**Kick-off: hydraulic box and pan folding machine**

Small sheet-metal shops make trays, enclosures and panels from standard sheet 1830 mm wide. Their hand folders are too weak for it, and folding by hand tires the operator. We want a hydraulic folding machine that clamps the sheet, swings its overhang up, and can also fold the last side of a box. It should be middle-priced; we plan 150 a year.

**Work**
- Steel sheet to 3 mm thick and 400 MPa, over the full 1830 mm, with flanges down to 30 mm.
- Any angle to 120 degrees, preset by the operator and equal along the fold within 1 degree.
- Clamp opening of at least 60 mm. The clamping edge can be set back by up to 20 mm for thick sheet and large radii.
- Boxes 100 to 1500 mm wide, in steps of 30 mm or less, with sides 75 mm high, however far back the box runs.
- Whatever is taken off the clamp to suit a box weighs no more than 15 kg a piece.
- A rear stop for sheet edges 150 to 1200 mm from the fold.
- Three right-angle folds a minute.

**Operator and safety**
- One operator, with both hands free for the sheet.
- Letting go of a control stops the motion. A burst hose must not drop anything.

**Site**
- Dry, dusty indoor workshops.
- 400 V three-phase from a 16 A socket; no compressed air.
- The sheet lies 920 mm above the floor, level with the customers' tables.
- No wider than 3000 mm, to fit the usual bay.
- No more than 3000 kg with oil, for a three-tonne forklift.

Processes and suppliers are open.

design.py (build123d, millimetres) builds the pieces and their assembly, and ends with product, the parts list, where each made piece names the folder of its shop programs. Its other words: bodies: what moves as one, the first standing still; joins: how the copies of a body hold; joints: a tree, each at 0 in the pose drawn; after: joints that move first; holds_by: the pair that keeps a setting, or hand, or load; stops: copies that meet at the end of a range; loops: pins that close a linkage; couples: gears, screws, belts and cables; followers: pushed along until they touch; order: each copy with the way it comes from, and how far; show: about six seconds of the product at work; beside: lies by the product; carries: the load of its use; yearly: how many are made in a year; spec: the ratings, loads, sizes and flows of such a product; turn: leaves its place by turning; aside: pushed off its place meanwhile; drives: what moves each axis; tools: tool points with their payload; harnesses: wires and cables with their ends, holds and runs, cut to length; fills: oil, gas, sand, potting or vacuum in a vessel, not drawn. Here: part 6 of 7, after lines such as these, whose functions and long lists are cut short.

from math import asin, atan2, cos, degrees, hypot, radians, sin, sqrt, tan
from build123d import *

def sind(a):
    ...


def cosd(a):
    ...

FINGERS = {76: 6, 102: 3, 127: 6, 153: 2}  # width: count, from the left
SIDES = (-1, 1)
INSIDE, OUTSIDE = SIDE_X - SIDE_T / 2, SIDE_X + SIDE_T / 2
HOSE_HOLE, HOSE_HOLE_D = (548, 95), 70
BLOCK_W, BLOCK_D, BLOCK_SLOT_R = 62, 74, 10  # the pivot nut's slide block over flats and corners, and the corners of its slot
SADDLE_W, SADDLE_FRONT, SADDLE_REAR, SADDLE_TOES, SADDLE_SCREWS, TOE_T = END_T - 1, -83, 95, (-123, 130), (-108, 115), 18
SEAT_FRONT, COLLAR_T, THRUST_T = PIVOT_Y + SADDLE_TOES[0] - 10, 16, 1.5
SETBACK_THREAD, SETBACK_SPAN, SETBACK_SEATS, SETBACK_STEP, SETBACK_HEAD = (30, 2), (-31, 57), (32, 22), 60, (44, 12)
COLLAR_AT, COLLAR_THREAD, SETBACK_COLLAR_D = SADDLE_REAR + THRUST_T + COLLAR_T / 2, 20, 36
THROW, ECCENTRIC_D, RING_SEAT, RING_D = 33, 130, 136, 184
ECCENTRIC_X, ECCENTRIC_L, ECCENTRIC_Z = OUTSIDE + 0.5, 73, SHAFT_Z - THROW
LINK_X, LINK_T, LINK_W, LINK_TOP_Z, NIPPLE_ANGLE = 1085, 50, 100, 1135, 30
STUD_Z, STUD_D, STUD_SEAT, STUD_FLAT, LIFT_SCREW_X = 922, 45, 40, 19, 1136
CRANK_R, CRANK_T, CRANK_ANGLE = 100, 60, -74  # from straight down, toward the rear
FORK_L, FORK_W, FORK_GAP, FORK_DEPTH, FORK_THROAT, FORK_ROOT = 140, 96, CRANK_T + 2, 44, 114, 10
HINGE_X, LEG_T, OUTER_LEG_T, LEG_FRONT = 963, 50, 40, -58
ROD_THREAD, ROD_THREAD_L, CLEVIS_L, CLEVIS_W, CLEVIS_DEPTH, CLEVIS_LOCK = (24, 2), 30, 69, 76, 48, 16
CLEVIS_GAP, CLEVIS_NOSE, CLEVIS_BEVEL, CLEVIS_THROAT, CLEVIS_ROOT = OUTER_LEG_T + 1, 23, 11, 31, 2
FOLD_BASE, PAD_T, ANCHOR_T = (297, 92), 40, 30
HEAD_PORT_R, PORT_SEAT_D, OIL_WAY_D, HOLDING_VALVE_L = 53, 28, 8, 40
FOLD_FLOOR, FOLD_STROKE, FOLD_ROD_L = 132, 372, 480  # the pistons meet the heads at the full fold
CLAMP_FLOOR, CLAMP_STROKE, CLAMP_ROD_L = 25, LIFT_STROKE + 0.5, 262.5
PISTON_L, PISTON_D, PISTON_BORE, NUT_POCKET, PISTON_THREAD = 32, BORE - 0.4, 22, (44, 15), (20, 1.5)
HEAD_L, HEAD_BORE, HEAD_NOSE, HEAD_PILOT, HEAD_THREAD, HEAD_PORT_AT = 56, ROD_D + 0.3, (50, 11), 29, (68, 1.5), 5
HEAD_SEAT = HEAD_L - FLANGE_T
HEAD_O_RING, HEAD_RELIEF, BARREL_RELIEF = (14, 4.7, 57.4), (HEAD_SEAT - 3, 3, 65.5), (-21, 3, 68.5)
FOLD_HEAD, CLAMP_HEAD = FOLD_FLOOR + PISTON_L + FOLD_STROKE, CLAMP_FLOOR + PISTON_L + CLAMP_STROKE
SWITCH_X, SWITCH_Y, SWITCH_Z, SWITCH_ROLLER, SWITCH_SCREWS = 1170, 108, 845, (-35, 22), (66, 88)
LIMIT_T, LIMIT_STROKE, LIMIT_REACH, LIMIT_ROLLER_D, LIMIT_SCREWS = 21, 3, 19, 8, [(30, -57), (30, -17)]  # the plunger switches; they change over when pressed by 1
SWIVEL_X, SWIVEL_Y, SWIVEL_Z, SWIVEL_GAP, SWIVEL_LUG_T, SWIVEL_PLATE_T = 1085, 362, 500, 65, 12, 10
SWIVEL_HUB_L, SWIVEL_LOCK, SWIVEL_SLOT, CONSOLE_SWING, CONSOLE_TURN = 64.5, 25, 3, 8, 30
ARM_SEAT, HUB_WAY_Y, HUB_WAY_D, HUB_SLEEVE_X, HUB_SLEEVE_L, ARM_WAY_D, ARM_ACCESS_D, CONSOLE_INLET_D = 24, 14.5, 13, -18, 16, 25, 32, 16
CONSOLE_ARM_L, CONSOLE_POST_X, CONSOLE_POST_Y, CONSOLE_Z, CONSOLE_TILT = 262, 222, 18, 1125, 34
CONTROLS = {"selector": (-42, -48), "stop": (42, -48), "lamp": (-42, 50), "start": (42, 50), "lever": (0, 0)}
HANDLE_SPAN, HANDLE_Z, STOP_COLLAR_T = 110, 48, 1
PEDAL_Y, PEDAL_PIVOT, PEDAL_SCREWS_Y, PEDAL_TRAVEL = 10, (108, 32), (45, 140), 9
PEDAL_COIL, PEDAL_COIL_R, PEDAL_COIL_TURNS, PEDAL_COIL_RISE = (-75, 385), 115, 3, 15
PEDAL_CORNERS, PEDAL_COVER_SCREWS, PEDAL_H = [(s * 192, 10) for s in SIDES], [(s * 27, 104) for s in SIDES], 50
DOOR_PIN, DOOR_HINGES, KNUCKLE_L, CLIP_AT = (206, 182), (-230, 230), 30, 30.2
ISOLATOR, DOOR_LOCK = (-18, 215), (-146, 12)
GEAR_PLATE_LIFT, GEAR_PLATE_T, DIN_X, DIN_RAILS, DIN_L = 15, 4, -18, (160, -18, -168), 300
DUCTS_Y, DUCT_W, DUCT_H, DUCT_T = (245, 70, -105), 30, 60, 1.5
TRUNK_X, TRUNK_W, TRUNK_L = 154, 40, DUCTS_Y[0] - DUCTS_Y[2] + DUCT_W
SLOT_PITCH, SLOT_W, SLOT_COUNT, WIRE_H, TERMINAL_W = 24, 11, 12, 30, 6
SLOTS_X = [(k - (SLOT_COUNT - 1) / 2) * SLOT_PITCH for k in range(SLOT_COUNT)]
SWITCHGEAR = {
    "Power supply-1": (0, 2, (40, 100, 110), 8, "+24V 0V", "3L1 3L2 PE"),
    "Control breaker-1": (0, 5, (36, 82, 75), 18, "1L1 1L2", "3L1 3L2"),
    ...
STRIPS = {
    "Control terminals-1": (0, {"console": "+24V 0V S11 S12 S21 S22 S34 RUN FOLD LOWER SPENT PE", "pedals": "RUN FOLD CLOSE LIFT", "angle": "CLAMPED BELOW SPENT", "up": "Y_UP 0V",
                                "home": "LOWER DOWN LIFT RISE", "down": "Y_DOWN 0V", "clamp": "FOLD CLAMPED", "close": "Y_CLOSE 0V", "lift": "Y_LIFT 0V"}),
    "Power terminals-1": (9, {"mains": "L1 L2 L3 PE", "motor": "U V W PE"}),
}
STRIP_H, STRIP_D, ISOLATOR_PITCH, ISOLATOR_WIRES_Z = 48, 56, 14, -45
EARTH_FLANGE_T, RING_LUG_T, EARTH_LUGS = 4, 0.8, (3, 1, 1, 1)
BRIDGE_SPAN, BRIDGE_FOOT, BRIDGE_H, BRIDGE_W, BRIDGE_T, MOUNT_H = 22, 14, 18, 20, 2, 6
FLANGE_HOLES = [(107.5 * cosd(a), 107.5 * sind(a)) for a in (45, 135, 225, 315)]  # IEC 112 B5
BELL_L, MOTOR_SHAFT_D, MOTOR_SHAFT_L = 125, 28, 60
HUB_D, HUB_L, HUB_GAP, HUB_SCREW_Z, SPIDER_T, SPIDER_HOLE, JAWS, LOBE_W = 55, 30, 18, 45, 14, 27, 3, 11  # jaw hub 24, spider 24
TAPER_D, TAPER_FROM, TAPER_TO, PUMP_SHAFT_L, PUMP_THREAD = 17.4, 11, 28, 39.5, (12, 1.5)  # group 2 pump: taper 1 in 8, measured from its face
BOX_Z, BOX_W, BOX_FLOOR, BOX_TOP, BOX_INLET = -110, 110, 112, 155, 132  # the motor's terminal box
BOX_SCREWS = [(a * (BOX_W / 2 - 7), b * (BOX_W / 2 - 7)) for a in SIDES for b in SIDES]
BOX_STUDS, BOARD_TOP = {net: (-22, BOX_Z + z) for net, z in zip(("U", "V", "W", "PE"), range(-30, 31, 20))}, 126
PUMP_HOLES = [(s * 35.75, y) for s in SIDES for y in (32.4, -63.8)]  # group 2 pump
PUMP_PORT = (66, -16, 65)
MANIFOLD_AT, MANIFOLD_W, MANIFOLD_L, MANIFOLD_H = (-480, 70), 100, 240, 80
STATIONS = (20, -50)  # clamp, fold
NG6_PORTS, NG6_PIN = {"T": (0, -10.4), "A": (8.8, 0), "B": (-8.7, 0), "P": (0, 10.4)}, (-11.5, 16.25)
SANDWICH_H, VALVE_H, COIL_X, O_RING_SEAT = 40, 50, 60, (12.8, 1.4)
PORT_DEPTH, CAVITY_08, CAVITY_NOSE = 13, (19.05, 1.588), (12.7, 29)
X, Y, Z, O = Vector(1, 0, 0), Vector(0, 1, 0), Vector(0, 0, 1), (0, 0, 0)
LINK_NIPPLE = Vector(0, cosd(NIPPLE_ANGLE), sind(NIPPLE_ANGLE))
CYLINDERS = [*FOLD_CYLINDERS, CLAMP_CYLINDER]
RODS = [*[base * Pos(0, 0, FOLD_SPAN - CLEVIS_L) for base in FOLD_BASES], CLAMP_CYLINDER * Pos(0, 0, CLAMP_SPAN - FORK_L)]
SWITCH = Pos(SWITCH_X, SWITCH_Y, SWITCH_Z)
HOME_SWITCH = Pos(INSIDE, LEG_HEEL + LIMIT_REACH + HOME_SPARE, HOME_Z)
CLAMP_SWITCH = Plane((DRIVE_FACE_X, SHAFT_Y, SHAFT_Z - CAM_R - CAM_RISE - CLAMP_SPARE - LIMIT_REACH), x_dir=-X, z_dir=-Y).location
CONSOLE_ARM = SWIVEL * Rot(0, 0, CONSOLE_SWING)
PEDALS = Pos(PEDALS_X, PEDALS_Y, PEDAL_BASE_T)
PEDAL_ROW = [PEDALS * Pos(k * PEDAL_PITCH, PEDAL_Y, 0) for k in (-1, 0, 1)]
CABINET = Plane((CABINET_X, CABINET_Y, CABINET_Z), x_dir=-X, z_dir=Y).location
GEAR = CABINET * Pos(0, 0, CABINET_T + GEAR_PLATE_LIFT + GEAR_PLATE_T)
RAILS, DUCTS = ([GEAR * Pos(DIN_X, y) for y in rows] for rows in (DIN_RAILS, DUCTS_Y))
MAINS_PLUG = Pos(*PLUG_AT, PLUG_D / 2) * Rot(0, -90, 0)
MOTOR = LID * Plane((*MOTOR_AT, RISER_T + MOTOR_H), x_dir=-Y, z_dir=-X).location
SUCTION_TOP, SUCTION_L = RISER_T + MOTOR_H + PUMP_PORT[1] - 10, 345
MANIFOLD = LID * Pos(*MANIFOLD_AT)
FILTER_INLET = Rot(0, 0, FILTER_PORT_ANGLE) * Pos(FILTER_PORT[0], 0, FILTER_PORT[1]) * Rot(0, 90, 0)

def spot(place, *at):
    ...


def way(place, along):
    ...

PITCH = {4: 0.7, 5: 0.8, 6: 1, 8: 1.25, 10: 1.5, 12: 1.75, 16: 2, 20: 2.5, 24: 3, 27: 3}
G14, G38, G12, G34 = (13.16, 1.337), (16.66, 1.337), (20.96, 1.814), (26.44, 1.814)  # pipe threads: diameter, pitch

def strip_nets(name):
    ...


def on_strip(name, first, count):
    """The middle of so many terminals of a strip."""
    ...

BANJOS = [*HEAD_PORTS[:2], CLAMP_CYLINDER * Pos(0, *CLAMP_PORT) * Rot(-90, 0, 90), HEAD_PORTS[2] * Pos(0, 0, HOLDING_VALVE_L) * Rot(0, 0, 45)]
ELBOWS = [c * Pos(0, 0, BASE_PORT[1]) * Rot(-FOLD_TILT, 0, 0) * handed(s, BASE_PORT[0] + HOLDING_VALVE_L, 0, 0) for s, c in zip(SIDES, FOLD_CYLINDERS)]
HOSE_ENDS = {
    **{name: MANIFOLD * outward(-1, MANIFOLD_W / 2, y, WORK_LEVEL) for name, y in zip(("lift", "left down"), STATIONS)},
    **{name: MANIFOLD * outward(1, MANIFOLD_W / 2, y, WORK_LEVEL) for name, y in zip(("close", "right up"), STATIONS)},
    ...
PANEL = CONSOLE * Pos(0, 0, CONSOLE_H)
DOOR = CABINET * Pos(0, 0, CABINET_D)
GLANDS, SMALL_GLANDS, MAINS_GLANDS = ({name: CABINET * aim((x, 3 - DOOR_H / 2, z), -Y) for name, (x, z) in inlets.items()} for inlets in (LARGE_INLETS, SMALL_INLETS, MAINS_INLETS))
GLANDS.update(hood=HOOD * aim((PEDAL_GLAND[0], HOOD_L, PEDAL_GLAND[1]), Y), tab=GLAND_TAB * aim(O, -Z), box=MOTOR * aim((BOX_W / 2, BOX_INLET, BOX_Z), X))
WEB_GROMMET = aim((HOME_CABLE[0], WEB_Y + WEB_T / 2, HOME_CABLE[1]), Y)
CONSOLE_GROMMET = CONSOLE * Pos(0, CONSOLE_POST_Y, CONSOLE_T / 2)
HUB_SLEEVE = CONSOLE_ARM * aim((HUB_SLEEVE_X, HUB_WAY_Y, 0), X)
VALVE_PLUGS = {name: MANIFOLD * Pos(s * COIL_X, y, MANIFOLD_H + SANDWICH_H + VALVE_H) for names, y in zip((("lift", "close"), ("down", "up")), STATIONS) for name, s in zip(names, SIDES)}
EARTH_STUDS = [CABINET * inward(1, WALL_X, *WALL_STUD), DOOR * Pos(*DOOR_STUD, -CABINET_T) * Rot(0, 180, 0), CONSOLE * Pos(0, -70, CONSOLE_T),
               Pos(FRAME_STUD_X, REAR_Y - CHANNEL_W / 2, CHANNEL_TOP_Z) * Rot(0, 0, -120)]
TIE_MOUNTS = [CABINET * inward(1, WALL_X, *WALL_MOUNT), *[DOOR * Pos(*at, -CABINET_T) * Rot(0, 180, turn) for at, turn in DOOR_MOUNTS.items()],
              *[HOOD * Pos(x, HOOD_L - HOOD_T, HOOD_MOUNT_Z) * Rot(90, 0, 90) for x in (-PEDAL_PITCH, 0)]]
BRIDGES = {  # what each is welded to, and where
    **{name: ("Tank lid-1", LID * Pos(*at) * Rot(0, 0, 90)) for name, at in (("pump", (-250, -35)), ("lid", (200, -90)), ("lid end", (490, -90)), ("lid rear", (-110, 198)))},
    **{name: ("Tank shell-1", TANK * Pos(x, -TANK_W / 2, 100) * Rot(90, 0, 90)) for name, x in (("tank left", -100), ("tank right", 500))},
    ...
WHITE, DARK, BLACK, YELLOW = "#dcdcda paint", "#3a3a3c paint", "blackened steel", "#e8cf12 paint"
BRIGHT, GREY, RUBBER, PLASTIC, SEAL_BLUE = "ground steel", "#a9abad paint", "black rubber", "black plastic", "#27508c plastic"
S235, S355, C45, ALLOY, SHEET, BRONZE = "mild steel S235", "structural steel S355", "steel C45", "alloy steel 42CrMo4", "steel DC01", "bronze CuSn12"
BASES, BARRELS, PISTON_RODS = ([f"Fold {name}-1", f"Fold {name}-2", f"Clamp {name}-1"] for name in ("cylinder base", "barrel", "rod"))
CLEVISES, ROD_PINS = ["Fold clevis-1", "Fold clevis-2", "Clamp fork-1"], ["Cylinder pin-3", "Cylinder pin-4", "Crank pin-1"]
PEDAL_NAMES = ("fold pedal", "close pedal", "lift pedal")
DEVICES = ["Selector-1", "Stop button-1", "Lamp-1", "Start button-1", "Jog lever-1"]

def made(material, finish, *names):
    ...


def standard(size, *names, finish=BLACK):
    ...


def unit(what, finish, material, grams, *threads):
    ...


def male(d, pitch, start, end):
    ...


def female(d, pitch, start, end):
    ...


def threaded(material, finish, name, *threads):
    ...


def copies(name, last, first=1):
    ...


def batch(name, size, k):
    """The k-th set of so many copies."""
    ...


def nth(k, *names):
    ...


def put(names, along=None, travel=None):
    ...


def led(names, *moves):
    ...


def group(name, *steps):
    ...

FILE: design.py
def barrel_body(k):
    return [BASES[k - 1], BARRELS[k - 1], *nth(k, "Weld port", "Cylinder head", "Head O-ring", "Rod guide band", "Rod seal", "Rod wiper")]


def rod_body(k):
    return [PISTON_RODS[k - 1], CLEVISES[k - 1], *nth(k, "Clevis screw", "Piston", "Piston O-ring", "Piston seal", "Piston nut"), *batch("Piston guide band", 2, k), ROD_PINS[k - 1], *nth(k + 2, "Pin washer", "Pin screw")]


def cylinder_steps(k, *fittings):
    """Head and piston get their seals and go onto the rod, which is held by its clevis; then all slides into the welded barrel."""
    up, rear = way(CYLINDERS[k - 1], Z), way(CYLINDERS[k - 1], Y)
    return [group(f"head {k}", put(f"Cylinder head-{k}"), {**put(f"Rod guide band-{k}"), "in_place": "wound"}, put(f"Rod seal-{k}", up, 30), put(f"Rod wiper-{k}", up, 20), put(f"Head O-ring-{k}", -up, 30)),
            group(f"piston {k}", put(f"Piston-{k}"), put(nth(k, "Piston O-ring", "Piston seal"), up, 30), {**put(batch("Piston guide band", 2, k)), "in_place": "wound"}),
            group(f"ram {k}", put(PISTON_RODS[k - 1]), put(CLEVISES[k - 1], up, 40), put(f"Clevis screw-{k}", way(RODS[k - 1], Y), 20), put(f"@head {k}", -up, FOLD_HEAD), put(f"@piston {k}", -up, 60), put(f"Piston nut-{k}", -up, 40)),
            group(f"cylinder {k}", put(BARRELS[k - 1]), put(BASES[k - 1], -up, 20), put(f"Weld port-{k}", rear, 20), put(f"@ram {k}", up, FOLD_HEAD), *fittings)]


def pin_steps(pin, k, out, *onward, first=(), draw=70):
    return [put(pin, out, 190), led(f"Pin washer-{k}", *first, out * -70, *onward), led(f"Pin screw-{k}", out * -draw, *onward)]


def bridge_steps(*pieces):
    return [put(BRIDGE[name], way(place, Z), 20) for name, (on, place) in BRIDGES.items() if on in pieces]


def valve_port(station, name):
    x, y = NG6_PORTS[name]
    return spot(MANIFOLD, x, STATIONS[station] + y, MANIFOLD_H - 2)


def oil(start, end):
    return {"of": "oil", "bar": 120, "in": list(start), "out": list(end), "bore": 6}


# ---------------------------------------------------------------- wiring and hoses
HOSE_D, LEAD_D, CORD_D, MULTICORE_D, MAINS_D, VALVE_BUNDLE_D, DOOR_BUNDLE_D, CONDUIT_D = 17, 5.6, 8, 9, 12, 13.5, 13.5, 14
BREAKOUT = 14  # how far past its slot a branch has joined the bundle in the duct
GLAND = {name: f"{piece}-{k}" for piece, places in (("Gland", GLANDS), ("Small gland", SMALL_GLANDS), ("Mains gland", MAINS_GLANDS)) for k, name in enumerate(places, 1)}
BRIDGE = {name: f"Tie bridge-{k}" for k, name in enumerate(BRIDGES, 1)}
CORES = {name: nets.split() for _, cables in STRIPS.values() for name, nets in cables.items()}
CORE_COLOURS = {"L1": "brown", "U": "brown", "L3": "grey", "W": "grey", "PE": "green-yellow"}  # the other cores are black and numbered


def amps(net):
    if net in ("U", "V", "W") or net[:-1] in ("L", "1L", "2L"):
        return 9
    return 3 if net in ("+24V", "0V", "RUN") else 1.25 if net.startswith(("Y_", "3L", "IDLE")) else 0 if net == "PE" else 0.1


def end(name, on, by, place, at, out, row=None, **words):
    return {"ends": {name: {"on": on, "by": by, "at": list(spot(place, at)), "out": list(way(place, out)), **({"row": list(way(place, row))} if row else {}), **words}}}


def hold(name, place, at, along, **words):
    return {"holds": {name: {"at": list(spot(place, at)), "along": list(way(place, along)), **words}}}


def stripped(place, at, along, body):
    return {"ends": {"cores": {"by": "strip", "at": list(spot(place, at)), "along": list(way(place, along)), "body": body}}}


def gland(name):
    return hold(f"{name} gland", {**GLANDS, **SMALL_GLANDS, **MAINS_GLANDS}[name], (0, 0, 8), Z, by=GLAND[name])


def tied(name, d, side=0, word="tie"):
    """A line of diameter d on the middle of a bridge, or to one side."""
    return hold(f"{name} {word}", BRIDGES[name][1], (side * (d / 2 + 1), 0, BRIDGE_H + d / 2), Y, tie=BRIDGE[name])


def mounted(k, d):
    return hold(f"mount {k}", TIE_MOUNTS[k - 1], (0, 0, MOUNT_H + d / 2), Y, tie=f"Tie mount-{k}")


def earthed(k):
    return end(f"earth {k}", f"Earth stud-{k}", "ring M6", EARTH_STUDS[k - 1], Z * EARTH_FLANGE_T, Y, Z)


def label(node):
    return next(name for kind in node.values() for name in kind)


def run(*via, **words):
    """Ends and holds in turn, with the free length after each and the points by which the fitter leads it."""
    return {"via": via, **words}


def harness(name, runs, after="@pedal unit", **conductors):
    nodes = [item for r in runs for item in r["via"] if isinstance(item, dict)]
    gathered = {kind: {key: words for node in nodes for key, words in node.get(kind, {}).items()} for kind in ("ends", "holds")}
    runs = [{**r, "via": [label(item) if isinstance(item, dict) else item if isinstance(item, (int, float)) else list(item) for item in r["via"]]} for r in runs]
    return {"name": name, "after": after, **gathered, "runs": runs, **conductors}


def inlet(name, length):
    """A cable's run from its terminals to its gland in the cabinet's floor."""
    strip, cables = next((strip, list(cables)) for strip, (_, cables) in STRIPS.items() if name in cables)
    place = on_strip(strip, sum(len(CORES[c]) for c in cables[:cables.index(name)]), len(CORES[name]))
    return run(end(f"{name} terminals", strip, "ferrule", place, (0, -STRIP_H / 2, WIRE_H), -Y, X, pitch=TERMINAL_W), length, gland(name))


def cable(name, mm2, d, to, load):
    cores = [[net, str(k), str(k), CORE_COLOURS.get(net, "black"), min(load, amps(net))] for k, net in enumerate(CORES[name], 1)]
    return {"kind": f"{len(cores)}x{mm2} oil-resistant cable", "d": d, "from": f"{name} terminals", "to": label(to), "cores": cores}


def side_hole(side, y, z):
    """Two points, inside and outside, at which a line passes the side plate's hose hole."""
    return [(side * x, HOSE_HOLE[0] + y, HOSE_HOLE[1] + z) for x in (INSIDE - 10, OUTSIDE + 10)]


def terminal_rows():
    """Each row of terminals on the gear plate: its end, its nets, the duct and slot that it is wired into, and the gap to that duct's middle."""
    for name, (rail, slot, (_, height, _), pitch, *rows) in SWITCHGEAR.items():
        for k, (word, side) in enumerate((("top", 1), ("bottom", -1))):
            row = end(f"{name} {word}", name, "ferrule", RAILS[rail], (SLOTS_X[slot], side * height / 2, WIRE_H), Y * side, X, pitch=pitch)
            yield row, rows[k].split(), rail + k, slot, abs(DUCTS_Y[rail + k] - DIN_RAILS[rail]) - height / 2
    per_slot = SLOT_PITCH // TERMINAL_W
    for name, (slot, _) in STRIPS.items():
        for first in range(0, len(strip_nets(name)), per_slot):
            nets = strip_nets(name)[first:first + per_slot]
            row = end(f"{name} from {first + 1}", name, "ferrule", on_strip(name, first, len(nets)), (0, STRIP_H / 2, WIRE_H), Y, X, pitch=TERMINAL_W)
            yield row, nets, 2, slot + first // per_slot, DUCTS_Y[2] - DIN_RAILS[2] - STRIP_H / 2


def duct_runs(k, fork, beyond, turn):
    """The wires that come in through the slots of duct k, run along it, and turn up or down to a fork in the trunk duct."""
    rows = sorted(((slot, gap, row) for row, _, near, slot, gap in terminal_rows() if near == k), key=lambda r: r[0])
    slots = sorted({slot for slot, _, _ in rows[1:]})
    taps = {slot: hold(f"duct {k + 1} slot {slot + 1}", DUCTS[k], (SLOTS_X[slot] + BREAKOUT, 0, WIRE_H), X) for slot in slots}
    for slot, gap, row in rows:
        onward = max(0, slots[0] - slot) * SLOT_PITCH
        corner = [spot(DUCTS[k], SLOTS_X[slot] + x, 0, WIRE_H) for x in (2, BREAKOUT) if onward]
        yield run(row, gap + 3 + onward, *corner, taps[max(slot, slots[0])])
    for a, b in zip(slots, slots[1:]):
        yield run(taps[a], (b - a) * SLOT_PITCH, taps[b], **{"in": f"Duct-{k + 1}"})
    yield run(taps[slots[-1]], (SLOT_COUNT - slots[-1]) * SLOT_PITCH + beyond, spot(GEAR, TRUNK_X - 4, DUCTS_Y[k] + 6 * turn, WIRE_H), fork, cover="ties")


def looped(rows):
    """Each net is looped from one of its terminals to the next, with twin ferrules."""
    pins = {}
    for row, nets, *_ in rows:
        for k, net in enumerate(nets, 1):
            pins.setdefault(net, []).append(f"{label(row)}.{k}")
    del pins["-"]
    for net, chain in pins.items():
        size = "2.5 mm2 green-yellow" if net == "PE" else "2.5 mm2 black" if amps(net) > 5 else "1.5 mm2 black" if net[:2] == "3L" else "0.75 mm2 blue"
        yield from ([net, a, b, size, amps(net)] for a, b in zip(chain, chain[1:]))


def cabinet_loom():
    """The gear plate's wires, the loop along the hinge to the door's main switch and earth stud, and the frame's earth bond."""
    upper, lower, outlet = (hold(f"trunk {name}", GEAR, (TRUNK_X + 3, DUCTS_Y[k] + up, WIRE_H), Y) for name, k, up in ((1, 1, -25), (2, 2, 25), ("outlet", 2, -15)))
    wall, door, switch = (mounted(k, DOOR_BUNDLE_D) for k in (1, 2, 3))
    line, load = (end(f"main switch {word}", "Isolator contacts-1", "ferrule", DOOR * Pos(*ISOLATOR), (0, side * 30, ISOLATOR_WIRES_Z), Y * side, X, pitch=ISOLATOR_PITCH)
                  for word, side in (("line", 1), ("load", -1)))
    runs = [*duct_runs(0, upper, 190, -1), *duct_runs(1, upper, 18, -1), *duct_runs(2, lower, 18, 1),
            run(upper, 125, lower, **{"in": "Trunk duct-1"}), run(lower, 40, outlet, 180, spot(CABINET, 170, -150, 105), wall),
            run(wall, 280, spot(CABINET, 140, 45, 160), door, 120, switch, cover="spiral"),
            run(switch, 145, spot(DOOR, 5, 272, ISOLATOR_WIRES_Z), line), run(switch, 145, spot(DOOR, 5, 158, ISOLATOR_WIRES_Z), load),
            run(door, 120, spot(DOOR, 135, 180, -14), earthed(2)),
            run(outlet, 130, earthed(1)), run(earthed(1), 200, spot(CABINET, 155, -150, 135), gland("earth"), 135, earthed(4), cover="yellow sleeve")]
    rows = [*sorted(terminal_rows(), key=lambda row: row[2]), (line, ["L1", "L2", "L3"]), (load, ["1L1", "1L2", "1L3"]), (earthed(1), ["PE"]), (earthed(2), ["PE"])]
    return harness("Cabinet", runs, wires=[*looped(rows), ["PE", "earth 1.1", "earth 4.1", "6 mm2 green-yellow", 0]])


def mains_cable():
    """Its spare length hangs in a coil on the side plate."""
    supply = end("supply", "Mains plug-1", "screw", MAINS_PLUG, O, -Z, X, pitch=4)
    coil = run(gland("mains"), 935, (730, 510, 90), (900, 535, 80), *side_hole(1, -18, -10), (1095, 470, 85), (1080, 365, 145), (1056, 320, 260), tied("coil", MAINS_D, 1),
               780, (1066, 530, 260), (1075, 515, 155), (1100, 430, 110), (1085, 335, 170), (1070, 310, 270), tied("coil", MAINS_D, -1, word="second tie"),
               690, (1095, 570, 315), (1105, 670, 215), (1050, 700, 75), (930, 685, 35), supply)
    return harness("Mains", [inlet("mains", 108), coil], cables=[cable("mains", 2.5, MAINS_D, supply, 9)])


def motor_cable():
    studs = {str(k): list(spot(MOTOR, x, BOARD_TOP, z)) for k, (x, z) in enumerate(BOX_STUDS.values(), 1)}
    board = end("motor", "Motor-1", "ring M5", MOTOR, (BOX_STUDS["U"][0], BOARD_TOP, BOX_Z), X, Y, pins=studs)
    way_there = run(gland("motor"), 235, (655, 445, 120), tied("motor", CORD_D), 570, (560, 350, 430), tied("lid end", CORD_D, 1), 292, tied("lid", CORD_D, 1), 430, (-225, 315, 620), gland("box"), 75, board)
    return harness("Motor", [inlet("motor", 100), way_there], cables=[cable("motor", 1.5, CORD_D, board, 8.2)])


def valve_cables():
    plugs = {name: end(f"{name} solenoid", f"Solenoid valve-{(k + 1) // 2}", "mould", place, (32, 0, 16), X, drawn=f"Valve plug-{k}") for k, (name, place) in enumerate(VALVE_PLUGS.items(), 1)}
    first, last = tied("valves", VALVE_BUNDLE_D), tied("pump", VALVE_BUNDLE_D)
    leads = {"lift": (112, 230, 400, (-700, 452, 678), (-610, 440, 650), (-595, 375, 570)), "close": (105, 215, 325, (-590, 455, 680), (-590, 385, 620), (-575, 358, 560)),
             "down": (102, 210, 350, (-700, 378, 672), (-610, 345, 570)), "up": (102, 220, 270, (-595, 385, 660), (-585, 348, 580))}
    runs = [run(first, 720, (660, 310, 450), tied("lid end", VALVE_BUNDLE_D, -1), 292, tied("lid", VALVE_BUNDLE_D, -1), 475, (-300, 322, 516), (-400, 358, 516), last, cover="ties")]
    for name, (inside, below, *onward) in leads.items():
        x = SMALL_GLANDS[name].position.X
        runs += [inlet(name, inside), run(gland(name), below, (x, 450, 130), first), run(plugs[name], *onward, last)]
    return harness("Valves", runs, cables=[cable(name, 0.75, LEAD_D, plug, 1.25) for name, plug in plugs.items()])


def switch_cables():
    angle = end("switch", "Angle switch-1", "lead", SWITCH, (-12.5, 113, 0), Y)
    home, clamp = (end("switch", f"{name} switch-1", "lead", place, (-LIMIT_T / 2, 14, 10), Z) for name, place in (("Home", HOME_SWITCH), ("Clamp", CLAMP_SWITCH)))
    down = run(gland("angle"), 780, (880, 545, 100), *side_hole(1, 20, 12), (1100, 610, 170), (1075, 615, 380), tied("cord", CORD_D), 470, (1110, 370, 435), (1135, 255, 490), gland("tab"))
    return [
        harness("Angle switch", [inlet("angle", 110), down, run(gland("tab"), 230, (1148, 235, 735), (1158, 268, 805), angle)], cables=[cable("angle", 1, CORD_D, angle, 0.1)]),
        harness("Home switch", [inlet("home", 108), run(gland("home"), 300, (825, 465, 95), tied("home", LEAD_D), 310, tied("side", LEAD_D), 285, hold("web", WEB_GROMMET, O, Z, by="Web grommet-1"), 85, home)],
                cables=[cable("home", 0.5, LEAD_D, home, 0.1)]),
        harness("Clamp switch", [inlet("clamp", 110), run(gland("clamp"), 305, (735, 465, 95), tied("clamp", LEAD_D), 850, (600, 400, 500), (300, 340, 630), tied("cheek", LEAD_D), 145, (240, 112, 705), clamp)],
                cables=[cable("clamp", 0.75, LEAD_D, clamp, 0.1)]),
    ]


def core_wires(name, mm2, devices):
    """The bared cores of a cable, each to the devices that take its net."""
    number = {net: k for k, net in enumerate(CORES[name], 1)}
    return [[net, f"cores.{number[net]}", f"{label(device)}.{k}", f"{mm2} mm2 " + CORE_COLOURS.get(net, "black"), min(0.1, amps(net))]
            for device, nets in devices for k, net in enumerate(nets.split(), 1)]


def console_cable():
    cores = stripped(CONSOLE_GROMMET, (0, 0, 14), Z, "console")
    nets = {"selector": "SPENT LOWER", "stop": "S11 S12 S21 S22", "lamp": "+24V 0V", "start": "+24V S34", "lever": "FOLD RUN LOWER"}
    devices = [(end(name, on, "ferrule", PANEL, (*at, -48), -Z, X, pitch=4.5), nets[name]) for on, (name, at) in zip(DEVICES, CONTROLS.items())] + [(earthed(3), "PE")]
    tubes = [spot(CONSOLE_ARM, p) for p in ((ARM_SEAT + 10, HUB_WAY_Y, 0), (CONSOLE_POST_X - 35, 0, -15), (CONSOLE_POST_X, 0, 30), (CONSOLE_POST_X, 5, 560))]
    way_there = run(gland("console"), 270, (940, 435, 100), tied("console", MULTICORE_D), 400, (930, 370, 430), hold("hub", HUB_SLEEVE, O, Z, by="Cable sleeve-1"), 868, *tubes,
                    hold("box", CONSOLE_GROMMET, O, Z, by="Console grommet-1"), 14, cores)
    return harness("Console", [inlet("console", 100), way_there, *[run(cores, length, device) for (device, _), length in zip(devices, (100, 100, 75, 75, 45, 95))]],
                   cables=[cable("console", 0.5, MULTICORE_D, cores, 0.2)], wires=core_wires("console", 0.5, devices))


def pedal_cable():
    """Long enough to carry the pedals to any place along the front; the spare lies coiled behind the hood."""
    cores = stripped(GLANDS["hood"], (0, 0, -22), -Z, "frame")
    devices = [(end(name, f"Foot switch cover-{k}", "screw", PEDAL_ROW[k - 1], (-31, 150, 70), -X, Y, pitch=6), "RUN " + name.split()[0].upper()) for k, name in enumerate(PEDAL_NAMES, 1)]
    first, last = (hold(f"conduit at {name}", GLANDS[name], (0, 0, 33), Z) for name in ("pedals", "hood"))
    ties = [mounted(k, 5) for k in (4, 5)]
    coil = [spot(PEDALS, PEDAL_COIL[0] - PEDAL_COIL_R * cosd(a), PEDAL_COIL[1] - PEDAL_COIL_R * sind(a), 2 + PEDAL_COIL_RISE * a / 360) for a in range(0, 360 * PEDAL_COIL_TURNS + 1, 60)]
    runs = [inlet("pedals", 102), run(gland("pedals"), 25, first),
            run(first, 190, (865, 540, 75), tied("pedals", CONDUIT_D), 3300, (975, 570, 56), *side_hole(1, 18, -15), (1130, 575, 52), (1215, 595, 14), (1290, 565, 10), (1315, 470, 10), (1275, 330, 10), *coil, last, cover="conduit 10"),
            run(last, 25, gland("hood"), 30, cores, 70, devices[0][0]), run(cores, 125, spot(PEDAL_ROW[0], -62, 160, 80), ties[0], 116, ties[1], 105, devices[2][0]), run(ties[0], 105, devices[1][0])]
    return harness("Pedals", runs, cables=[cable("pedals", 0.75, CORD_D, cores, 0.2)], wires=core_wires("pedals", 0.75, devices))


def hoses():
    ports = {name: end(name, f"Hose end-{k}", "fitting", place, (0, 0, 48), Z) for k, (name, place) in enumerate(HOSE_ENDS.items(), 1)}
    banjos = [end("cylinder", f"Banjo-{k}", "fitting", place, (0, 60, 12), Y) for k, place in enumerate(BANJOS, 1)]
    elbows = [end("cylinder", f"Hose elbow-{k}", "fitting", place, (52, 0, 62), Z) for k, place in enumerate(ELBOWS, 1)]
    ways = {
        "pressure": (365, (-620, 456, 770), ports["pump"]),
        "return": (305, (-695, 222, 548), (-620, 195, 542), (-560, 220, 534), ports["filter"]),
        "close": (315, (-545, 484, 520), (-485, 528, 512), (-425, 573, 514), tied("lid rear", HOSE_D, -1), 442, (-140, 585, 570), banjos[2]),
        "lift": (880, (-915, 482, 600), (-885, 495, 735), (-765, 520, 750), (-590, 570, 620), tied("lid rear", HOSE_D, 1), 552, (-180, 600, 560), (0, 565, 665), banjos[3]),
        "left down": (790, (-915, 420, 450), (-870, 470, 300), (-815, 520, 150), tied("left foot", HOSE_D, -1), 900, *side_hole(-1, 10, 0),
                      (-1085, 585, 190), (-1080, 570, 320), (-1078, 430, 410), (-1080, 250, 465), banjos[0]),
        "left up": (1030, (-690, 190, 520), (-700, 135, 440), (-700, 135, 170), (-700, 250, 60), (-760, 470, 40), tied("left foot", HOSE_D, 1), 790, *side_hole(-1, -12, 0),
                    (-1100, 530, 190), (-1120, 490, 320), (-1165, 390, 400), (-1205, 295, 345), elbows[0]),
        "right down": (655, (-745, 185, 515), (-705, 130, 430), (-590, 125, 280), tied("tank left", HOSE_D, -1), 602, tied("tank right", HOSE_D, -1), 865, (450, 190, 130), (720, 500, 40),
                       tied("right foot", HOSE_D, 1), 620, *side_hole(1, 4, -6), (1135, 560, 190), (1100, 550, 320), tied("loop", HOSE_D, 1), 450, (1080, 320, 382), (1083, 225, 455), banjos[1]),
        "right up": (700, (-560, 345, 512), (-558, 190, 512), (-545, 132, 430), (-470, 136, 275), tied("tank left", HOSE_D, 1), 602, tied("tank right", HOSE_D, 1), 860, (470, 175, 150), (735, 480, 40),
                     tied("right foot", HOSE_D, -1), 655, *side_hole(1, -8, 10), (1115, 570, 200), (1090, 570, 355), tied("loop", HOSE_D, -1), 395, (1160, 295, 380), elbows[1]),
    }
    hose = {"kind": "black compact hydraulic hose DN10", "colour": "black", "d": HOSE_D}  # ISO 11237 R17: 210 bar, least bend radius 65
    return [harness(f"{name.capitalize()} hose", [run(ports[name], *via)], after="Tank screw-1", cables=[{**hose, "from": name, "to": label(via[-1])}]) for name, via in ways.items()]


# ---------------------------------------------------------------- the list
MOTOR_NAME = "three-phase motor IEC 112M B35, 400 V 4000 W, 1440 rpm"
PUMP_NAME = "gear pump group 2, 14 cm3, with port elbows"
PEDAL_NAME = "foot switch 24 V 10 A, spring return"
ROLLER_SWITCH_NAME = "limit switch with roller lever, changeover contact at 19 degrees, 24 V 5 A, spring return"
PLUNGER_SWITCH_NAME = "roller plunger limit switch, snap action at 1 mm, one make and one break contact, 24 V 5 A, spring return"
DOOR_HINGE = {"at": list(spot(CABINET, DOOR_PIN[0], 0, DOOR_PIN[1])), "axis": [0, 0, 1]}
BARREL_22 = male(22, 1, O, (0, 0, -14))

product = {
    "name": "Hydraulic box and pan folder 1830 x 3.5",
    "yearly": 150,
    "pieces": {
        **made(S355, WHITE, "Foot", "Left side plate", "Right side plate", "Hinge ring", "Shaft boss", "Shaft bearer", "Anchor pad", "Cylinder anchor", "Bed plate", "Bed web", "Bed brace", "Bed stub", "Drive cheek",
               "Lower truss bar", "Upper truss bar", "Crown socket", "Crown screw", "Bed tie rod", "Beam tie rod", "Tie lug", "Beam end plate", "Beam sleeve", "Beam front plate",
               "Beam floor plate", "Beam lip", "Beam heel", "Beam rib", "Beam brace", "Beam post", "Apron plate", "Apron stiffener", "Inner hinge leg", "Middle hinge leg", "Outer hinge leg",
               "Fold cylinder base", "Clamp cylinder base"),
        **made(S235, WHITE, "Front channel", "Rear channel", "Tank bearer", "Cabinet rail", "Panel post", "Dial hub", "Dial centre", "Dial index", "Dial stay", "Swivel plate", "Swivel hub", "Console arm", "Arm cap", "Console post",
               "Console corner", "Pedal base", "Pedal divider", "Door catch", "Tank shell", "Tank end", "Tank rim", "Tank boss", "Tank lid", "Hatch ring", "Hatch cover", "Motor riser", "Tie bridge"),
        **made(S235, "steel", "Tank baffle"),
        **made(SHEET, WHITE, "Index arm", "Console box", "Console panel", "Pedal hood", "Cabinet", "Cabinet rim", "Cabinet door"),
        **made(SHEET, DARK, "Front cover"),
        **made(SHEET, "#606062 paint", "Rear panel"),
        **made("galvanised steel DX51D", "zinc steel", "Gear plate"),
        **made("aluminium 5052-H32", "aluminium", "Rating plate"),
        **made(S235, YELLOW, "Dial"),
        **made(S235, BLACK, "Angle bar", "Angle rib", "Carrying rod", "Gauge arm", "Stop bar", "Shaft cam"),
        **made(S355, BLACK, "Dial arm", "Switch bracket", "Switch bracket foot", "Switch upright", "Gland tab", "Gauge plate", "Gauge strap", "Gauge ramp"),
        **made(C45, BLACK, "Saddle", "Pivot cheek", "Crank", "Shaft cap", "Beam pin cap", "Pin washer", "Manifold"),
        **made(C45, "steel", "Piston"),
        **made(C45, BRIGHT, "Bed edge bar", "Insert bar", *[f"Finger holder {w}" for w in FINGERS]),
        **made(C45, "dark grey steel", *[f"Finger {kind} {w}" for kind in ("keeper", "clamp") for w in FINGERS]),
        **made(ALLOY, BRIGHT, *[f"Finger {w}" for w in FINGERS]),
        **made(ALLOY, BLACK, "Cross shaft", "Beam pin", "Eccentric", "Hinge pin", "Cylinder pin", "Crank pin", "Anchor pin"),
        **made(BRONZE, "bronze", "Shaft bush", "Cheek bush", "Link bush"),
        **made("bronze CuAl10", "bronze", "Beam pin bush", "Hinge bush"),
        **made("cork", "cork", "Tank gasket", "Hatch gasket"),  # nitrile-bonded cork
        **threaded(ALLOY, BLACK, "Setback screw", male(*SETBACK_THREAD, *[Z * z for z in SETBACK_SPAN]), male(COLLAR_THREAD, PITCH[COLLAR_THREAD], Z * SADDLE_REAR, Z * (COLLAR_AT + COLLAR_T / 2))),
        **threaded(C45, BLACK, "Setback collar", female(COLLAR_THREAD, PITCH[COLLAR_THREAD], Z * -COLLAR_T / 2, Z * COLLAR_T / 2)),
        **threaded("ductile iron GJS-600", BLACK, "Pivot nut", female(*SETBACK_THREAD, (0, -BLOCK_W / 2, 0), (0, BLOCK_W / 2, 0))),
        **threaded(S355, WHITE, "Clamp link", female(24, PITCH[24], (0, 0, LINK_TOP_Z - ECCENTRIC_Z), (0, 0, LINK_TOP_Z - ECCENTRIC_Z - 35)), female(6, 1, LINK_NIPPLE * (RING_D / 2), LINK_NIPPLE * (RING_D / 2 - 8))),
        **threaded(C45, BLACK, "Link stud", female(24, PITCH[24], (LIFT_SCREW_X - LINK_X, 0, STUD_FLAT), (LIFT_SCREW_X - LINK_X, 0, -STUD_D / 2))),
        **threaded(S355, WHITE, "Fold barrel", female(*HEAD_THREAD, Z * (FOLD_HEAD + HEAD_SEAT), Z * (FOLD_HEAD + HEAD_PILOT))),
        **threaded(S355, WHITE, "Clamp barrel", female(*HEAD_THREAD, Z * (CLAMP_HEAD + HEAD_SEAT), Z * (CLAMP_HEAD + HEAD_PILOT))),
        **threaded(C45, WHITE, "Cylinder head", male(*HEAD_THREAD, Z * HEAD_PILOT, Z * HEAD_RELIEF[0])),
        **threaded(C45, "chrome", "Fold rod", male(*ROD_THREAD, O, Z * ROD_THREAD_L), male(*PISTON_THREAD, Z * -FOLD_ROD_L, Z * (NUT_POCKET[1] - FOLD_ROD_L))),
        **threaded(C45, "chrome", "Clamp rod", male(*ROD_THREAD, O, Z * ROD_THREAD_L), male(*PISTON_THREAD, Z * -CLAMP_ROD_L, Z * (NUT_POCKET[1] - CLAMP_ROD_L))),
        **threaded(C45, BLACK, "Fold clevis", female(*ROD_THREAD, Z * -CLEVIS_L, Z * -CLEVIS_THROAT)),
        **threaded(C45, BLACK, "Clamp fork", female(*ROD_THREAD, Z * -FORK_L, Z * -FORK_THROAT)),
        **threaded(S235, WHITE, "Swivel lug", *[female(d, PITCH[d], (x, 0, 0), (x, 0, SWIVEL_LUG_T)) for d, x in ((12, 0), (10, SWIVEL_LOCK))]),
        **threaded(S235, BLACK, "Gauge slider", female(8, PITCH[8], (0, 0, 8), (0, 0, -12))),
        **threaded(S235, BLACK, "Suction pipe", male(*G34, O, (0, 0, -16)), male(*G34, (0, 0, 16 - SUCTION_L), (0, 0, -SUCTION_L))),
        **standard("ISO4762 M4x30", "Home switch screw", "Clamp switch screw"),
        **standard("ISO4762 M5x6", "Pedal base screw"),
        **standard("ISO4762 M5x90", "Valve screw"),
        **standard("ISO4762 M6x12", "Handle screw", "Cam screw"),
        **standard("ISO4762 M6x16", "Home striker"),
        **standard("ISO4762 M6x30", "Dial cap screw"),
        **standard("ISO4762 M8x20", "Bracket screw", "Filter screw"),
        **standard("ISO4762 M8x30", "Pump screw"),
        **standard("ISO4762 M8x80", "Manifold screw"),
        **standard("ISO4762 M10x25", "Grip screw"),
        **standard("ISO4762 M10x30", "Cheek screw", "Swivel plate screw", "Gauge plate screw"),
        **standard("ISO4762 M10x40", "Keeper screw", "Stiffener end screw"),
        **standard("ISO4762 M10x65", "Finger clamp screw"),
        **standard("ISO4762 M12x30", "Stiffener screw"),
        **standard("ISO4762 M12x35", "Edge bar screw"),
        **standard("ISO4762 M12x40", "Saddle screw"),
        **standard("ISO4762 M24x110", "Pressure screw"),
        **standard("ISO4017 M8x16", "Hatch screw"),
        **standard("ISO4017 M8x20", "Lid screw"),
        **standard("ISO4017 M10x16", "Tank screw"),
        **standard("ISO4017 M10x30", "Motor foot screw"),
        **standard("ISO4017 M10x50", "Swivel lock screw"),
        **standard("ISO4017 M12x16", "Foot screw"),
        **standard("ISO4017 M12x25", "Flange screw"),
        **standard("ISO4017 M12x30", "Saddle bolt"),
        **standard("ISO4017 M12x35", "Shaft cap screw", "Angle bolt"),
        **standard("ISO4017 M12x110", "Swivel pivot screw"),
        **standard("ISO4017 M16x60", "Hinge bolt", "Jack screw"),
        **standard("ISO4017 M24x110", "Lift screw"),
        **standard("ISO7380 M4x8", "Rail screw", "Duct screw", finish="zinc steel"),
        **standard("ISO7380 M4x10", "Console screw", "Pedal cover screw", finish="zinc steel"),
        **standard("ISO7380 M5x12", "Terminal box screw", finish="zinc steel"),
        **standard("ISO7380 M5x16", "Switch screw"),
        **standard("ISO7380 M6x10", "Cover screw", "Panel screw"),
        **standard("ISO7380 M8x12", "Gear plate screw"),
        **standard("ISO10642 M5x12", "Dial stay screw"),
        **standard("ISO10642 M5x16", "Foot switch screw"),
        **standard("ISO10642 M6x30", "Dial screw"),
        **standard("ISO10642 M8x20", "Pin screw"),
        **standard("ISO10642 M8x25", "Stop bar screw"),
        **standard("ISO10642 M10x25", "Insert screw"),
        **standard("ISO10642 M12x30", "Beam pin screw"),
        **standard("ISO4026 M6x8", "Shaft cam screw"),
        **standard("ISO4026 M8x10", "Clevis screw"),
        **standard("ISO4026 M8x12", "Coupling screw"),
        **standard("ISO4026 M8x16", "Crank screw"),
        **standard("ISO4026 M8x30", "Hinge pin screw"),
        **standard("ISO4026 M8x35", "Gauge stud"),
        **standard("ISO4026 M10x20", "Stiffener set screw"),
        **standard("ISO4026 M12x30", "Hinge adjuster"),
        **standard("ISO4032 M5", "Terminal nut", finish="brass"),
        **standard("ISO4032 M6", "Earth nut", finish="brass"),
        **standard("ISO4032 M10", "Swivel lock nut", "Eye bolt nut"),
        **standard("ISO4032 M12", "Swivel pivot nut", "Carrying rod nut"),
        **standard("ISO4032 M16", "Jack nut"),
        **standard("ISO4032 M20", "Tie nut", finish=WHITE),
        **standard("ISO4032 M24", "Link nut"),
        **standard("ISO4032 M27", "Crown nut", finish=WHITE),
        **standard("ISO7089 M10", "Finger clamp washer", "Dial washer"),
        **standard("ISO7089 M12", "Foot washer", "Angle washer"),
        **standard("ISO7089 M16", "Hinge washer"),
        **standard("ISO7089 M27", "Crown washer", finish=WHITE),
        **standard("ISO2338 5x35", "Collar pin", finish="steel"),
        **standard("ISO2338 5x40", "Handwheel pin", finish="steel"),
        **standard("ISO2338 6x12", "Arm stop pin", finish="steel"),
        **standard("ISO2338 6x16", "Finger pin", finish="steel"),
        **standard("ISO2338 10x45", "Trip pin", finish="steel"),
        **standard("DIN6799 5", "Hinge clip"),
        **standard("GLAND M16", "Gland", finish=PLASTIC),
        "Gland nut": unit("gland lock nut M16 x 1.5", PLASTIC, "PA6", 2, female(16, 1.5, O, (0, 0, 5))),
        **standard("GLAND M12", "Small gland", finish=PLASTIC),
        "Small gland nut": unit("gland lock nut M12 x 1.5", PLASTIC, "PA6", 1, female(12, 1.5, O, (0, 0, 5))),
        "Mains gland": unit("cable gland M20 x 1.5", PLASTIC, "PA6", 11, male(20, 1.5, O, (0, 0, -8))),
        "Mains gland nut": unit("gland lock nut M20 x 1.5", PLASTIC, "PA6", 2, female(20, 1.5, O, (0, 0, 6))),
        "Grommet": unit("rubber edge grommet 70 x 25", RUBBER, "rubber NBR", 25),
        "Web grommet": unit("rubber cable grommet 25 x 25, bore 6", RUBBER, "rubber NBR", 18),
        "Arm grommet": unit("rubber cable grommet 25 x 3, bore 16", RUBBER, "rubber NBR", 3),
        "Blind grommet": unit("rubber blind grommet 32 x 3", RUBBER, "rubber NBR", 5),
        "Console grommet": unit("rubber cable grommet 16 x 3, bore 9", RUBBER, "rubber NBR", 2),
        "Cable sleeve": unit("rubber cable bush 13 x 16, bore 9", RUBBER, "rubber NBR", 1.5),
        "Suction grommet": unit("rubber pipe grommet 36 x 8 for 3/4 pipe", RUBBER, "rubber NBR", 9),
        "Tie mount": unit("self-adhesive cable tie mount 28 x 28", "white plastic", "PA6", 2),
        "Earth stud": unit("weld-on earth stud M6 with flange", "copper", S235, 7, male(6, 1, (0, 0, 4), (0, 0, 15))),
        "Earth washer": unit("toothed lock washer M6", "zinc steel", "steel", 0.3),
        "Duct": unit("slotted wiring duct 30 x 60", "grey plastic", "PVC", 60),
        "Duct lid": unit("wiring duct cover 30", "grey plastic", "PVC", 24),
        "Trunk duct": unit("slotted wiring duct 40 x 60", "grey plastic", "PVC", 75),
        "Trunk duct lid": unit("wiring duct cover 40", "grey plastic", "PVC", 40),
        "Shaft key": unit("parallel key DIN 6885 AB 16 x 10 x 50", "steel", C45, 60),
        "Crank key": unit("parallel key DIN 6885 B 20 x 12 x 56", "steel", C45, 105),
        **{f"{name} bush": unit(f"self-lubricating graphite-plugged bronze bush 25 x 32 x {length}", "bronze", "bronze CuAl10", grams)
           for name, length, grams in (("Anchor", ANCHOR_T, 70), ("Lug", OUTER_LEG_T, 95), ("Crank", CRANK_T, 140))},
        "Wing nut": unit("low wing nut M8, American form", "zinc steel", "steel", 11, female(8, 1.25, O, Z * 7)),
        "Cheek dowel": unit("hardened dowel pin ISO 8734 20 x 80", "steel", "bearing steel 100Cr6", 196),
        "Saddle dowel": unit("hardened dowel pin ISO 8734 12 x 40", "steel", "bearing steel 100Cr6", 35),
        "Drive rivet": unit("round-head grooved pin ISO 8746 3 x 8", "steel", "steel", 0.6),
        **{name: unit("grease nipple M6", "zinc steel", "steel", 3, male(6, 1, O, (0, 0, -5))) for name in ("Grease nipple", "Pivot nipple", "Shaft nipple")},
        "Eye bolt": unit("eye bolt DIN 580 M10", "zinc steel", "steel", 100, male(10, 1.5, O, (0, 0, -17))),
        "Rear thrust washer": unit("bronze thrust washer 22 x 38 x 1.5", "bronze", "phosphor bronze", 10),
        "Front thrust washer": unit("bronze thrust washer 33 x 44 x 1.5", "bronze", "phosphor bronze", 9),
        "Handwheel": unit("three-spoke handwheel 200, bore 16", "chrome", "cast iron", 1700),
        "Dial knob": unit("star knob 46 with M10 x 30 stud", PLASTIC, "PA6", 60, male(10, 1.5, O, (0, 0, -30))),

        "Weld port": unit("weld-on port G3/8 with saddle for 75 tube", WHITE, S235, 50, female(*G38, O, Z * -PORT_DEPTH)),
        "Piston nut": unit("all-metal lock nut M20 x 1.5, 14 high", "zinc steel", "steel", 51, female(*PISTON_THREAD, O, Z * 14)),
        "Piston seal": unit("double-acting polyurethane piston seal 63 x 52 x 4.2", SEAL_BLUE, "rubber PU", 5),
        "Rod seal": unit("polyurethane U-cup rod seal 32 x 40 x 5.7", SEAL_BLUE, "rubber PU", 3),
        "Rod wiper": unit("polyurethane rod wiper 32 x 40 x 7", SEAL_BLUE, "rubber PU", 2),
        "Piston guide band": unit("bronze-filled PTFE guide tape 5.6 x 2.5", "brown plastic", "PTFE", 7),
        "Rod guide band": unit("bronze-filled PTFE guide tape 25 x 2.5", "brown plastic", "PTFE", 18),
        **{f"{name} O-ring": {"bought": f"ORING {size}", "finish": RUBBER, "material": "rubber NBR"} for name, size in (("Head", "57x3.5"), ("Piston", "22x2"), ("Valve", "9.25x1.78"))},
        "Holding valve": unit("in-line counterbalance valve G3/8, direct acting with free-flow check, set to 30 bar", "zinc steel", "steel", 140,
                              male(*G38, O, (0, 0, -11)), female(*G38, Z * HOLDING_VALVE_L, Z * (HOLDING_VALVE_L - PORT_DEPTH))),
        "Cushion valve": unit("needle valve cartridge 08 with free-flow check, 30 L/min", "zinc steel", "steel", 90, male(*CAVITY_08, O, Z * -PORT_DEPTH)),
        "Banjo": unit("banjo hose fitting G3/8 with sealing rings", "zinc steel", "steel", 200, male(*G38, O, (0, 0, -11))),
        "Hose elbow": unit("swept elbow hose fitting G3/8 with captive ring", "zinc steel", "steel", 180, male(*G38, O, (-11, 0, 0))),
        "Hose end": unit("straight hose fitting G3/8 with captive ring", "zinc steel", "steel", 130, male(*G38, O, (0, 0, -11))),
        "Angle switch": unit(ROLLER_SWITCH_NAME, PLASTIC, "zinc", 130, *[female(5, 0.8, (0, y, 0), (-12, y, 0)) for y in SWITCH_SCREWS]),
        "Angle switch lever": unit(ROLLER_SWITCH_NAME, BLACK, "steel", 30),
        **{f"{name} switch": unit(PLUNGER_SWITCH_NAME, PLASTIC, "PA6", 90) for name in ("Home", "Clamp")},
        **{f"{name} switch plunger": unit(PLUNGER_SWITCH_NAME, "steel", "steel", 8) for name in ("Home", "Clamp")},
        "Console handle": unit("bow handle 110, M6", PLASTIC, "PA6", 60, *[female(6, 1, (0, s * HANDLE_SPAN / 2, 0), (14, s * HANDLE_SPAN / 2, 0)) for s in SIDES]),
        "Selector": unit("selector switch 22, jog or cycle, 24 V", PLASTIC, "PA6", 35, BARREL_22),
        "Stop button": unit("emergency stop button 22, mushroom 40, two break contacts", "#e0412c plastic", "PA6", 50, BARREL_22),
        "Stop collar": unit("yellow backing washer 22 x 42", "yellow plastic", "PVC", 1.5),
        "Lamp": unit("pilot lamp 22, white, 24 V 0.5 W", "white plastic", "PC", 20, BARREL_22),
        "Start button": unit("push button 22, green, 24 V", "#1fa27a plastic", "PA6", 30, BARREL_22),
        "Jog lever": unit("two-way lever switch 22, spring return to the middle, 24 V", PLASTIC, "PA6", 50, BARREL_22),
        "Ring nut": unit("ring nut M22 x 1", PLASTIC, "PA6", 2, female(22, 1, O, (0, 0, 6))),
        "Foot switch": unit(PEDAL_NAME, GREY, "aluminium A380", 350, *[female(5, 0.8, (0, y, 0), (0, y, 13)) for y in PEDAL_SCREWS_Y],
                            *[female(4, 0.7, (*p, PEDAL_H), (*p, PEDAL_H - 10)) for p in PEDAL_COVER_SCREWS]),
        "Foot switch cover": unit(PEDAL_NAME, PLASTIC, "ABS", 40),
        "Treadle": unit(PEDAL_NAME, GREY, "aluminium A380", 130),
        "Ball knob": unit("ball knob 40, M12", PLASTIC, "bakelite", 42, female(12, 1.75, O, (0, 0, -17))),
        "Door seal": unit("self-adhesive door seal 10 x 7, soft PU foam, 10 kPa", RUBBER, "foam", 20),
        "Door pintle": unit("weld-on hinge 60, pin half", WHITE, S235, 55),
        "Door knuckle": unit("weld-on hinge 60, socket half", WHITE, S235, 30),
        "Door lock": unit("quarter-turn cabinet lock", "chrome", "zinc", 80, male(22, 1, O, (0, 0, -18))),
        "Door lock spindle": unit("quarter-turn cabinet lock", "chrome", "zinc", 21, female(6, 1, (0, 0, -21.5), (0, 0, -7.5))),
        "Door lock cam": unit("lock cam 42, square 8", "zinc steel", "steel", 26),
        "Isolator": unit("lockable rotary handle for a main switch, 22 mounting", "light grey plastic", "PA6", 40, BARREL_22),
        "Isolator knob": unit("lockable rotary handle for a main switch, 22 mounting", PLASTIC, "PA6", 35),
        "Isolator contacts": unit("main switch, three poles, 400 V 25 A", PLASTIC, "PA6", 140, female(22, 1, (0, 0, -8), (0, 0, -14.5))),
        "Mains plug": unit("mains plug IEC 60309, 400 V 16 A, three poles and earth", "#c0281e plastic", "PA6", 150),
        "Pillar": unit("hexagon pillar M8 x 15", "zinc steel", "steel", 26, male(8, 1.25, O, (0, 0, -14)), female(8, 1.25, (0, 0, GEAR_PLATE_LIFT), (0, 0, 3))),
        "DIN rail": unit("DIN rail 35 x 7.5 x 300", "zinc steel", "steel", 110),
        "Motor breaker": unit("motor protection breaker 400 V 6.3 to 10 A", "light grey plastic", "PA6", 280),
        "Contactor": unit("contactor 400 V 12 A, coil 24 V 5 W", "light grey plastic", "PA6", 400),
        "Control breaker": unit("circuit breaker, two poles, 400 V 2 A", "light grey plastic", "PA6", 220),
        "Power supply": unit("rail power supply 400 V to 24 V 120 W", "aluminium", "aluminium", 650),
        "Safety relay": unit("emergency stop relay 24 V 2 W", "yellow plastic", "PA6", 190),
        "Relay": unit("relay with socket, two changeover contacts, 24 V 1 W", "dark grey plastic", "PA6", 90),
        "Power terminals": unit("rail terminal block 800 V 32 A, 8 x 4 mm2, two for earth", "grey plastic", "PA6", 110),
        "Control terminals": unit("rail terminal block 800 V 32 A, 33 x 4 mm2, two for earth", "grey plastic", "PA6", 330),
        "Motor": unit(MOTOR_NAME, "#4a6a8a paint", "cast iron", 41400, female(16, 1.5, (BOX_W / 2, BOX_INLET, BOX_Z), (BOX_W / 2 - 5, BOX_INLET, BOX_Z)),
                      *[female(5, 0.8, (x, BOX_TOP, BOX_Z + z), (x, BOX_TOP - 12, BOX_Z + z)) for x, z in BOX_SCREWS], *[male(5, 0.8, (x, BOARD_TOP, z), (x, BOARD_TOP + 10, z)) for x, z in BOX_STUDS.values()]),
        "Terminal box lid": unit("terminal box lid for an IEC 112 frame", "#4a6a8a paint", "aluminium A380", 125),
        "Terminal box washer": unit("toothed lock washer M5", "zinc steel", "steel", 0.25),
        "Motor shaft": unit(MOTOR_NAME, "steel", "steel", 630),
        "Bell housing": unit("bell housing IEC 112 B5 to group 2", "aluminium", "aluminium A356", 2700, *[female(12, 1.75, (*p, 0), (*p, 18)) for p in FLANGE_HOLES],
                             *[female(8, 1.25, (*p, BELL_L), (*p, BELL_L - 14)) for p in PUMP_HOLES]),
        "Motor hub": unit("jaw coupling hub 24, keyed bore 28", "aluminium", "aluminium", 160, female(8, 1.25, *[(0, -d / 2, HUB_SCREW_Z - MOTOR_SHAFT_L) for d in (MOTOR_SHAFT_D, HUB_D)])),
        "Pump hub": unit("jaw coupling hub 24, keyed taper bore 1 in 8", "aluminium", "aluminium", 200),
        "Spider": unit("coupling spider 24, 98 Shore A", "#c0281e plastic", "rubber PU", 18),
        "Pump shaft nut": unit("all-metal lock nut M12 x 1.5, 7 high", "zinc steel", "steel", 11, female(*PUMP_THREAD, O, Z * 7)),
        "Pump": unit(PUMP_NAME, "aluminium", "aluminium", 3800, female(*G34, Vector(PUMP_PORT) - (2 * PUMP_PORT[0], 24, 0), Vector(PUMP_PORT) - (2 * PUMP_PORT[0], 8, 0)),
                     female(*G38, Vector(PUMP_PORT) + Y * 16, Vector(PUMP_PORT) + Y * 3)),
        "Pump shaft": unit(PUMP_NAME, "steel", "steel", 300, male(*PUMP_THREAD, Z * -TAPER_TO, Z * -PUMP_SHAFT_L)),
        "Strainer": unit("suction strainer G3/4, 125 um", "zinc steel", "steel", 200, female(*G34, (0, 0, 14), O)),
        "Return filter": unit("tank-top return filter 25 um, 40 L/min", "aluminium", "aluminium", 800, female(*G38, FILTER_INLET.position, spot(FILTER_INLET, 0, 0, -PORT_DEPTH))),
        "Breather": unit("filler breather G3/4", "chrome", "steel", 180, male(*G34, O, (0, 0, -14))),
        "Level glass": unit("oil level sight plug G1/2", "brass", "brass", 45, male(*G12, O, (0, 0, -11))),
        "Drain plug": unit("drain plug G1/2", "zinc steel", "steel", 60, male(*G12, O, (0, 0, -11))),
        "Gallery plug": unit("blanking plug G1/4", "zinc steel", "steel", 21, male(*G14, O, (0, 0, -9))),
        "Closing relief valve": unit("sandwich relief valve NG6, A to T, set to 85 bar", BLACK, "steel", 1200),
        "Fold relief valve": unit("double sandwich relief valve NG6, A to T set to 90 bar, B to T set to 60 bar", BLACK, "steel", 1300),
        "Solenoid valve": unit("4/3 solenoid valve NG6, tandem centre, 24 V 30 W", "#4a6a8a paint", "cast iron", 2000, *[female(3, 0.5, (s * COIL_X, 0, VALVE_H), (s * COIL_X, 0, VALVE_H - 8)) for s in SIDES]),
        "Valve plug": unit("connector EN 175301-803 A, moulded onto its cable", PLASTIC, "PA6", 26, male(3, 0.5, O, (0, 0, -6))),
        "Relief valve": unit("relief valve cartridge 08, set to 120 bar", "zinc steel", "steel", 150, male(*CAVITY_08, O, Z * -PORT_DEPTH)),
        "Pressure gauge": unit("pressure gauge 63, 250 bar, G1/4", "stainless steel", "stainless steel 304", 200, male(*G14, O, (0, 0, -12))),
    },
    "bodies": {
        "frame": [],
        "apron": [*nth(1, "Apron plate", "Apron stiffener", "Insert bar", "Angle bar", "Dial hub", "Index arm", "Dial index", "Dial centre", "Dial screw", "Dial cap screw", "Dial washer", "Dial knob", "Home striker"), *nth(2, "Crown socket", "Crown screw", "Crown washer", "Crown nut"),
                  *batch("Lower truss bar", 2, 2), *copies("Stiffener screw", 6), *copies("Stiffener end screw", 4), *copies("Stiffener set screw", 3), *copies("Insert screw", 6), *copies("Angle rib", 4),
                  *copies("Angle washer", 7), *copies("Angle bolt", 7), *copies("Hinge washer", 10), *copies("Hinge bolt", 10), *copies("Hinge adjuster", 6),
                  *[c for k in (1, 2) for c in nth(k, "Inner hinge leg", "Middle hinge leg", "Outer hinge leg", "Jack screw", "Jack nut", "Hinge pin", "Hinge pin screw", "Lug bush")]],
        "dial arm": nth(1, "Dial arm", "Trip pin", "Arm stop pin"),
        "switch lever": ["Angle switch lever-1"],
        "plunger": ["Home switch plunger-1"],
        "clamp plunger": ["Clamp switch plunger-1"],
        "pivots": [*copies("Pivot nut", 2), *copies("Grease nipple", 2), *copies("Pivot nipple", 2)],
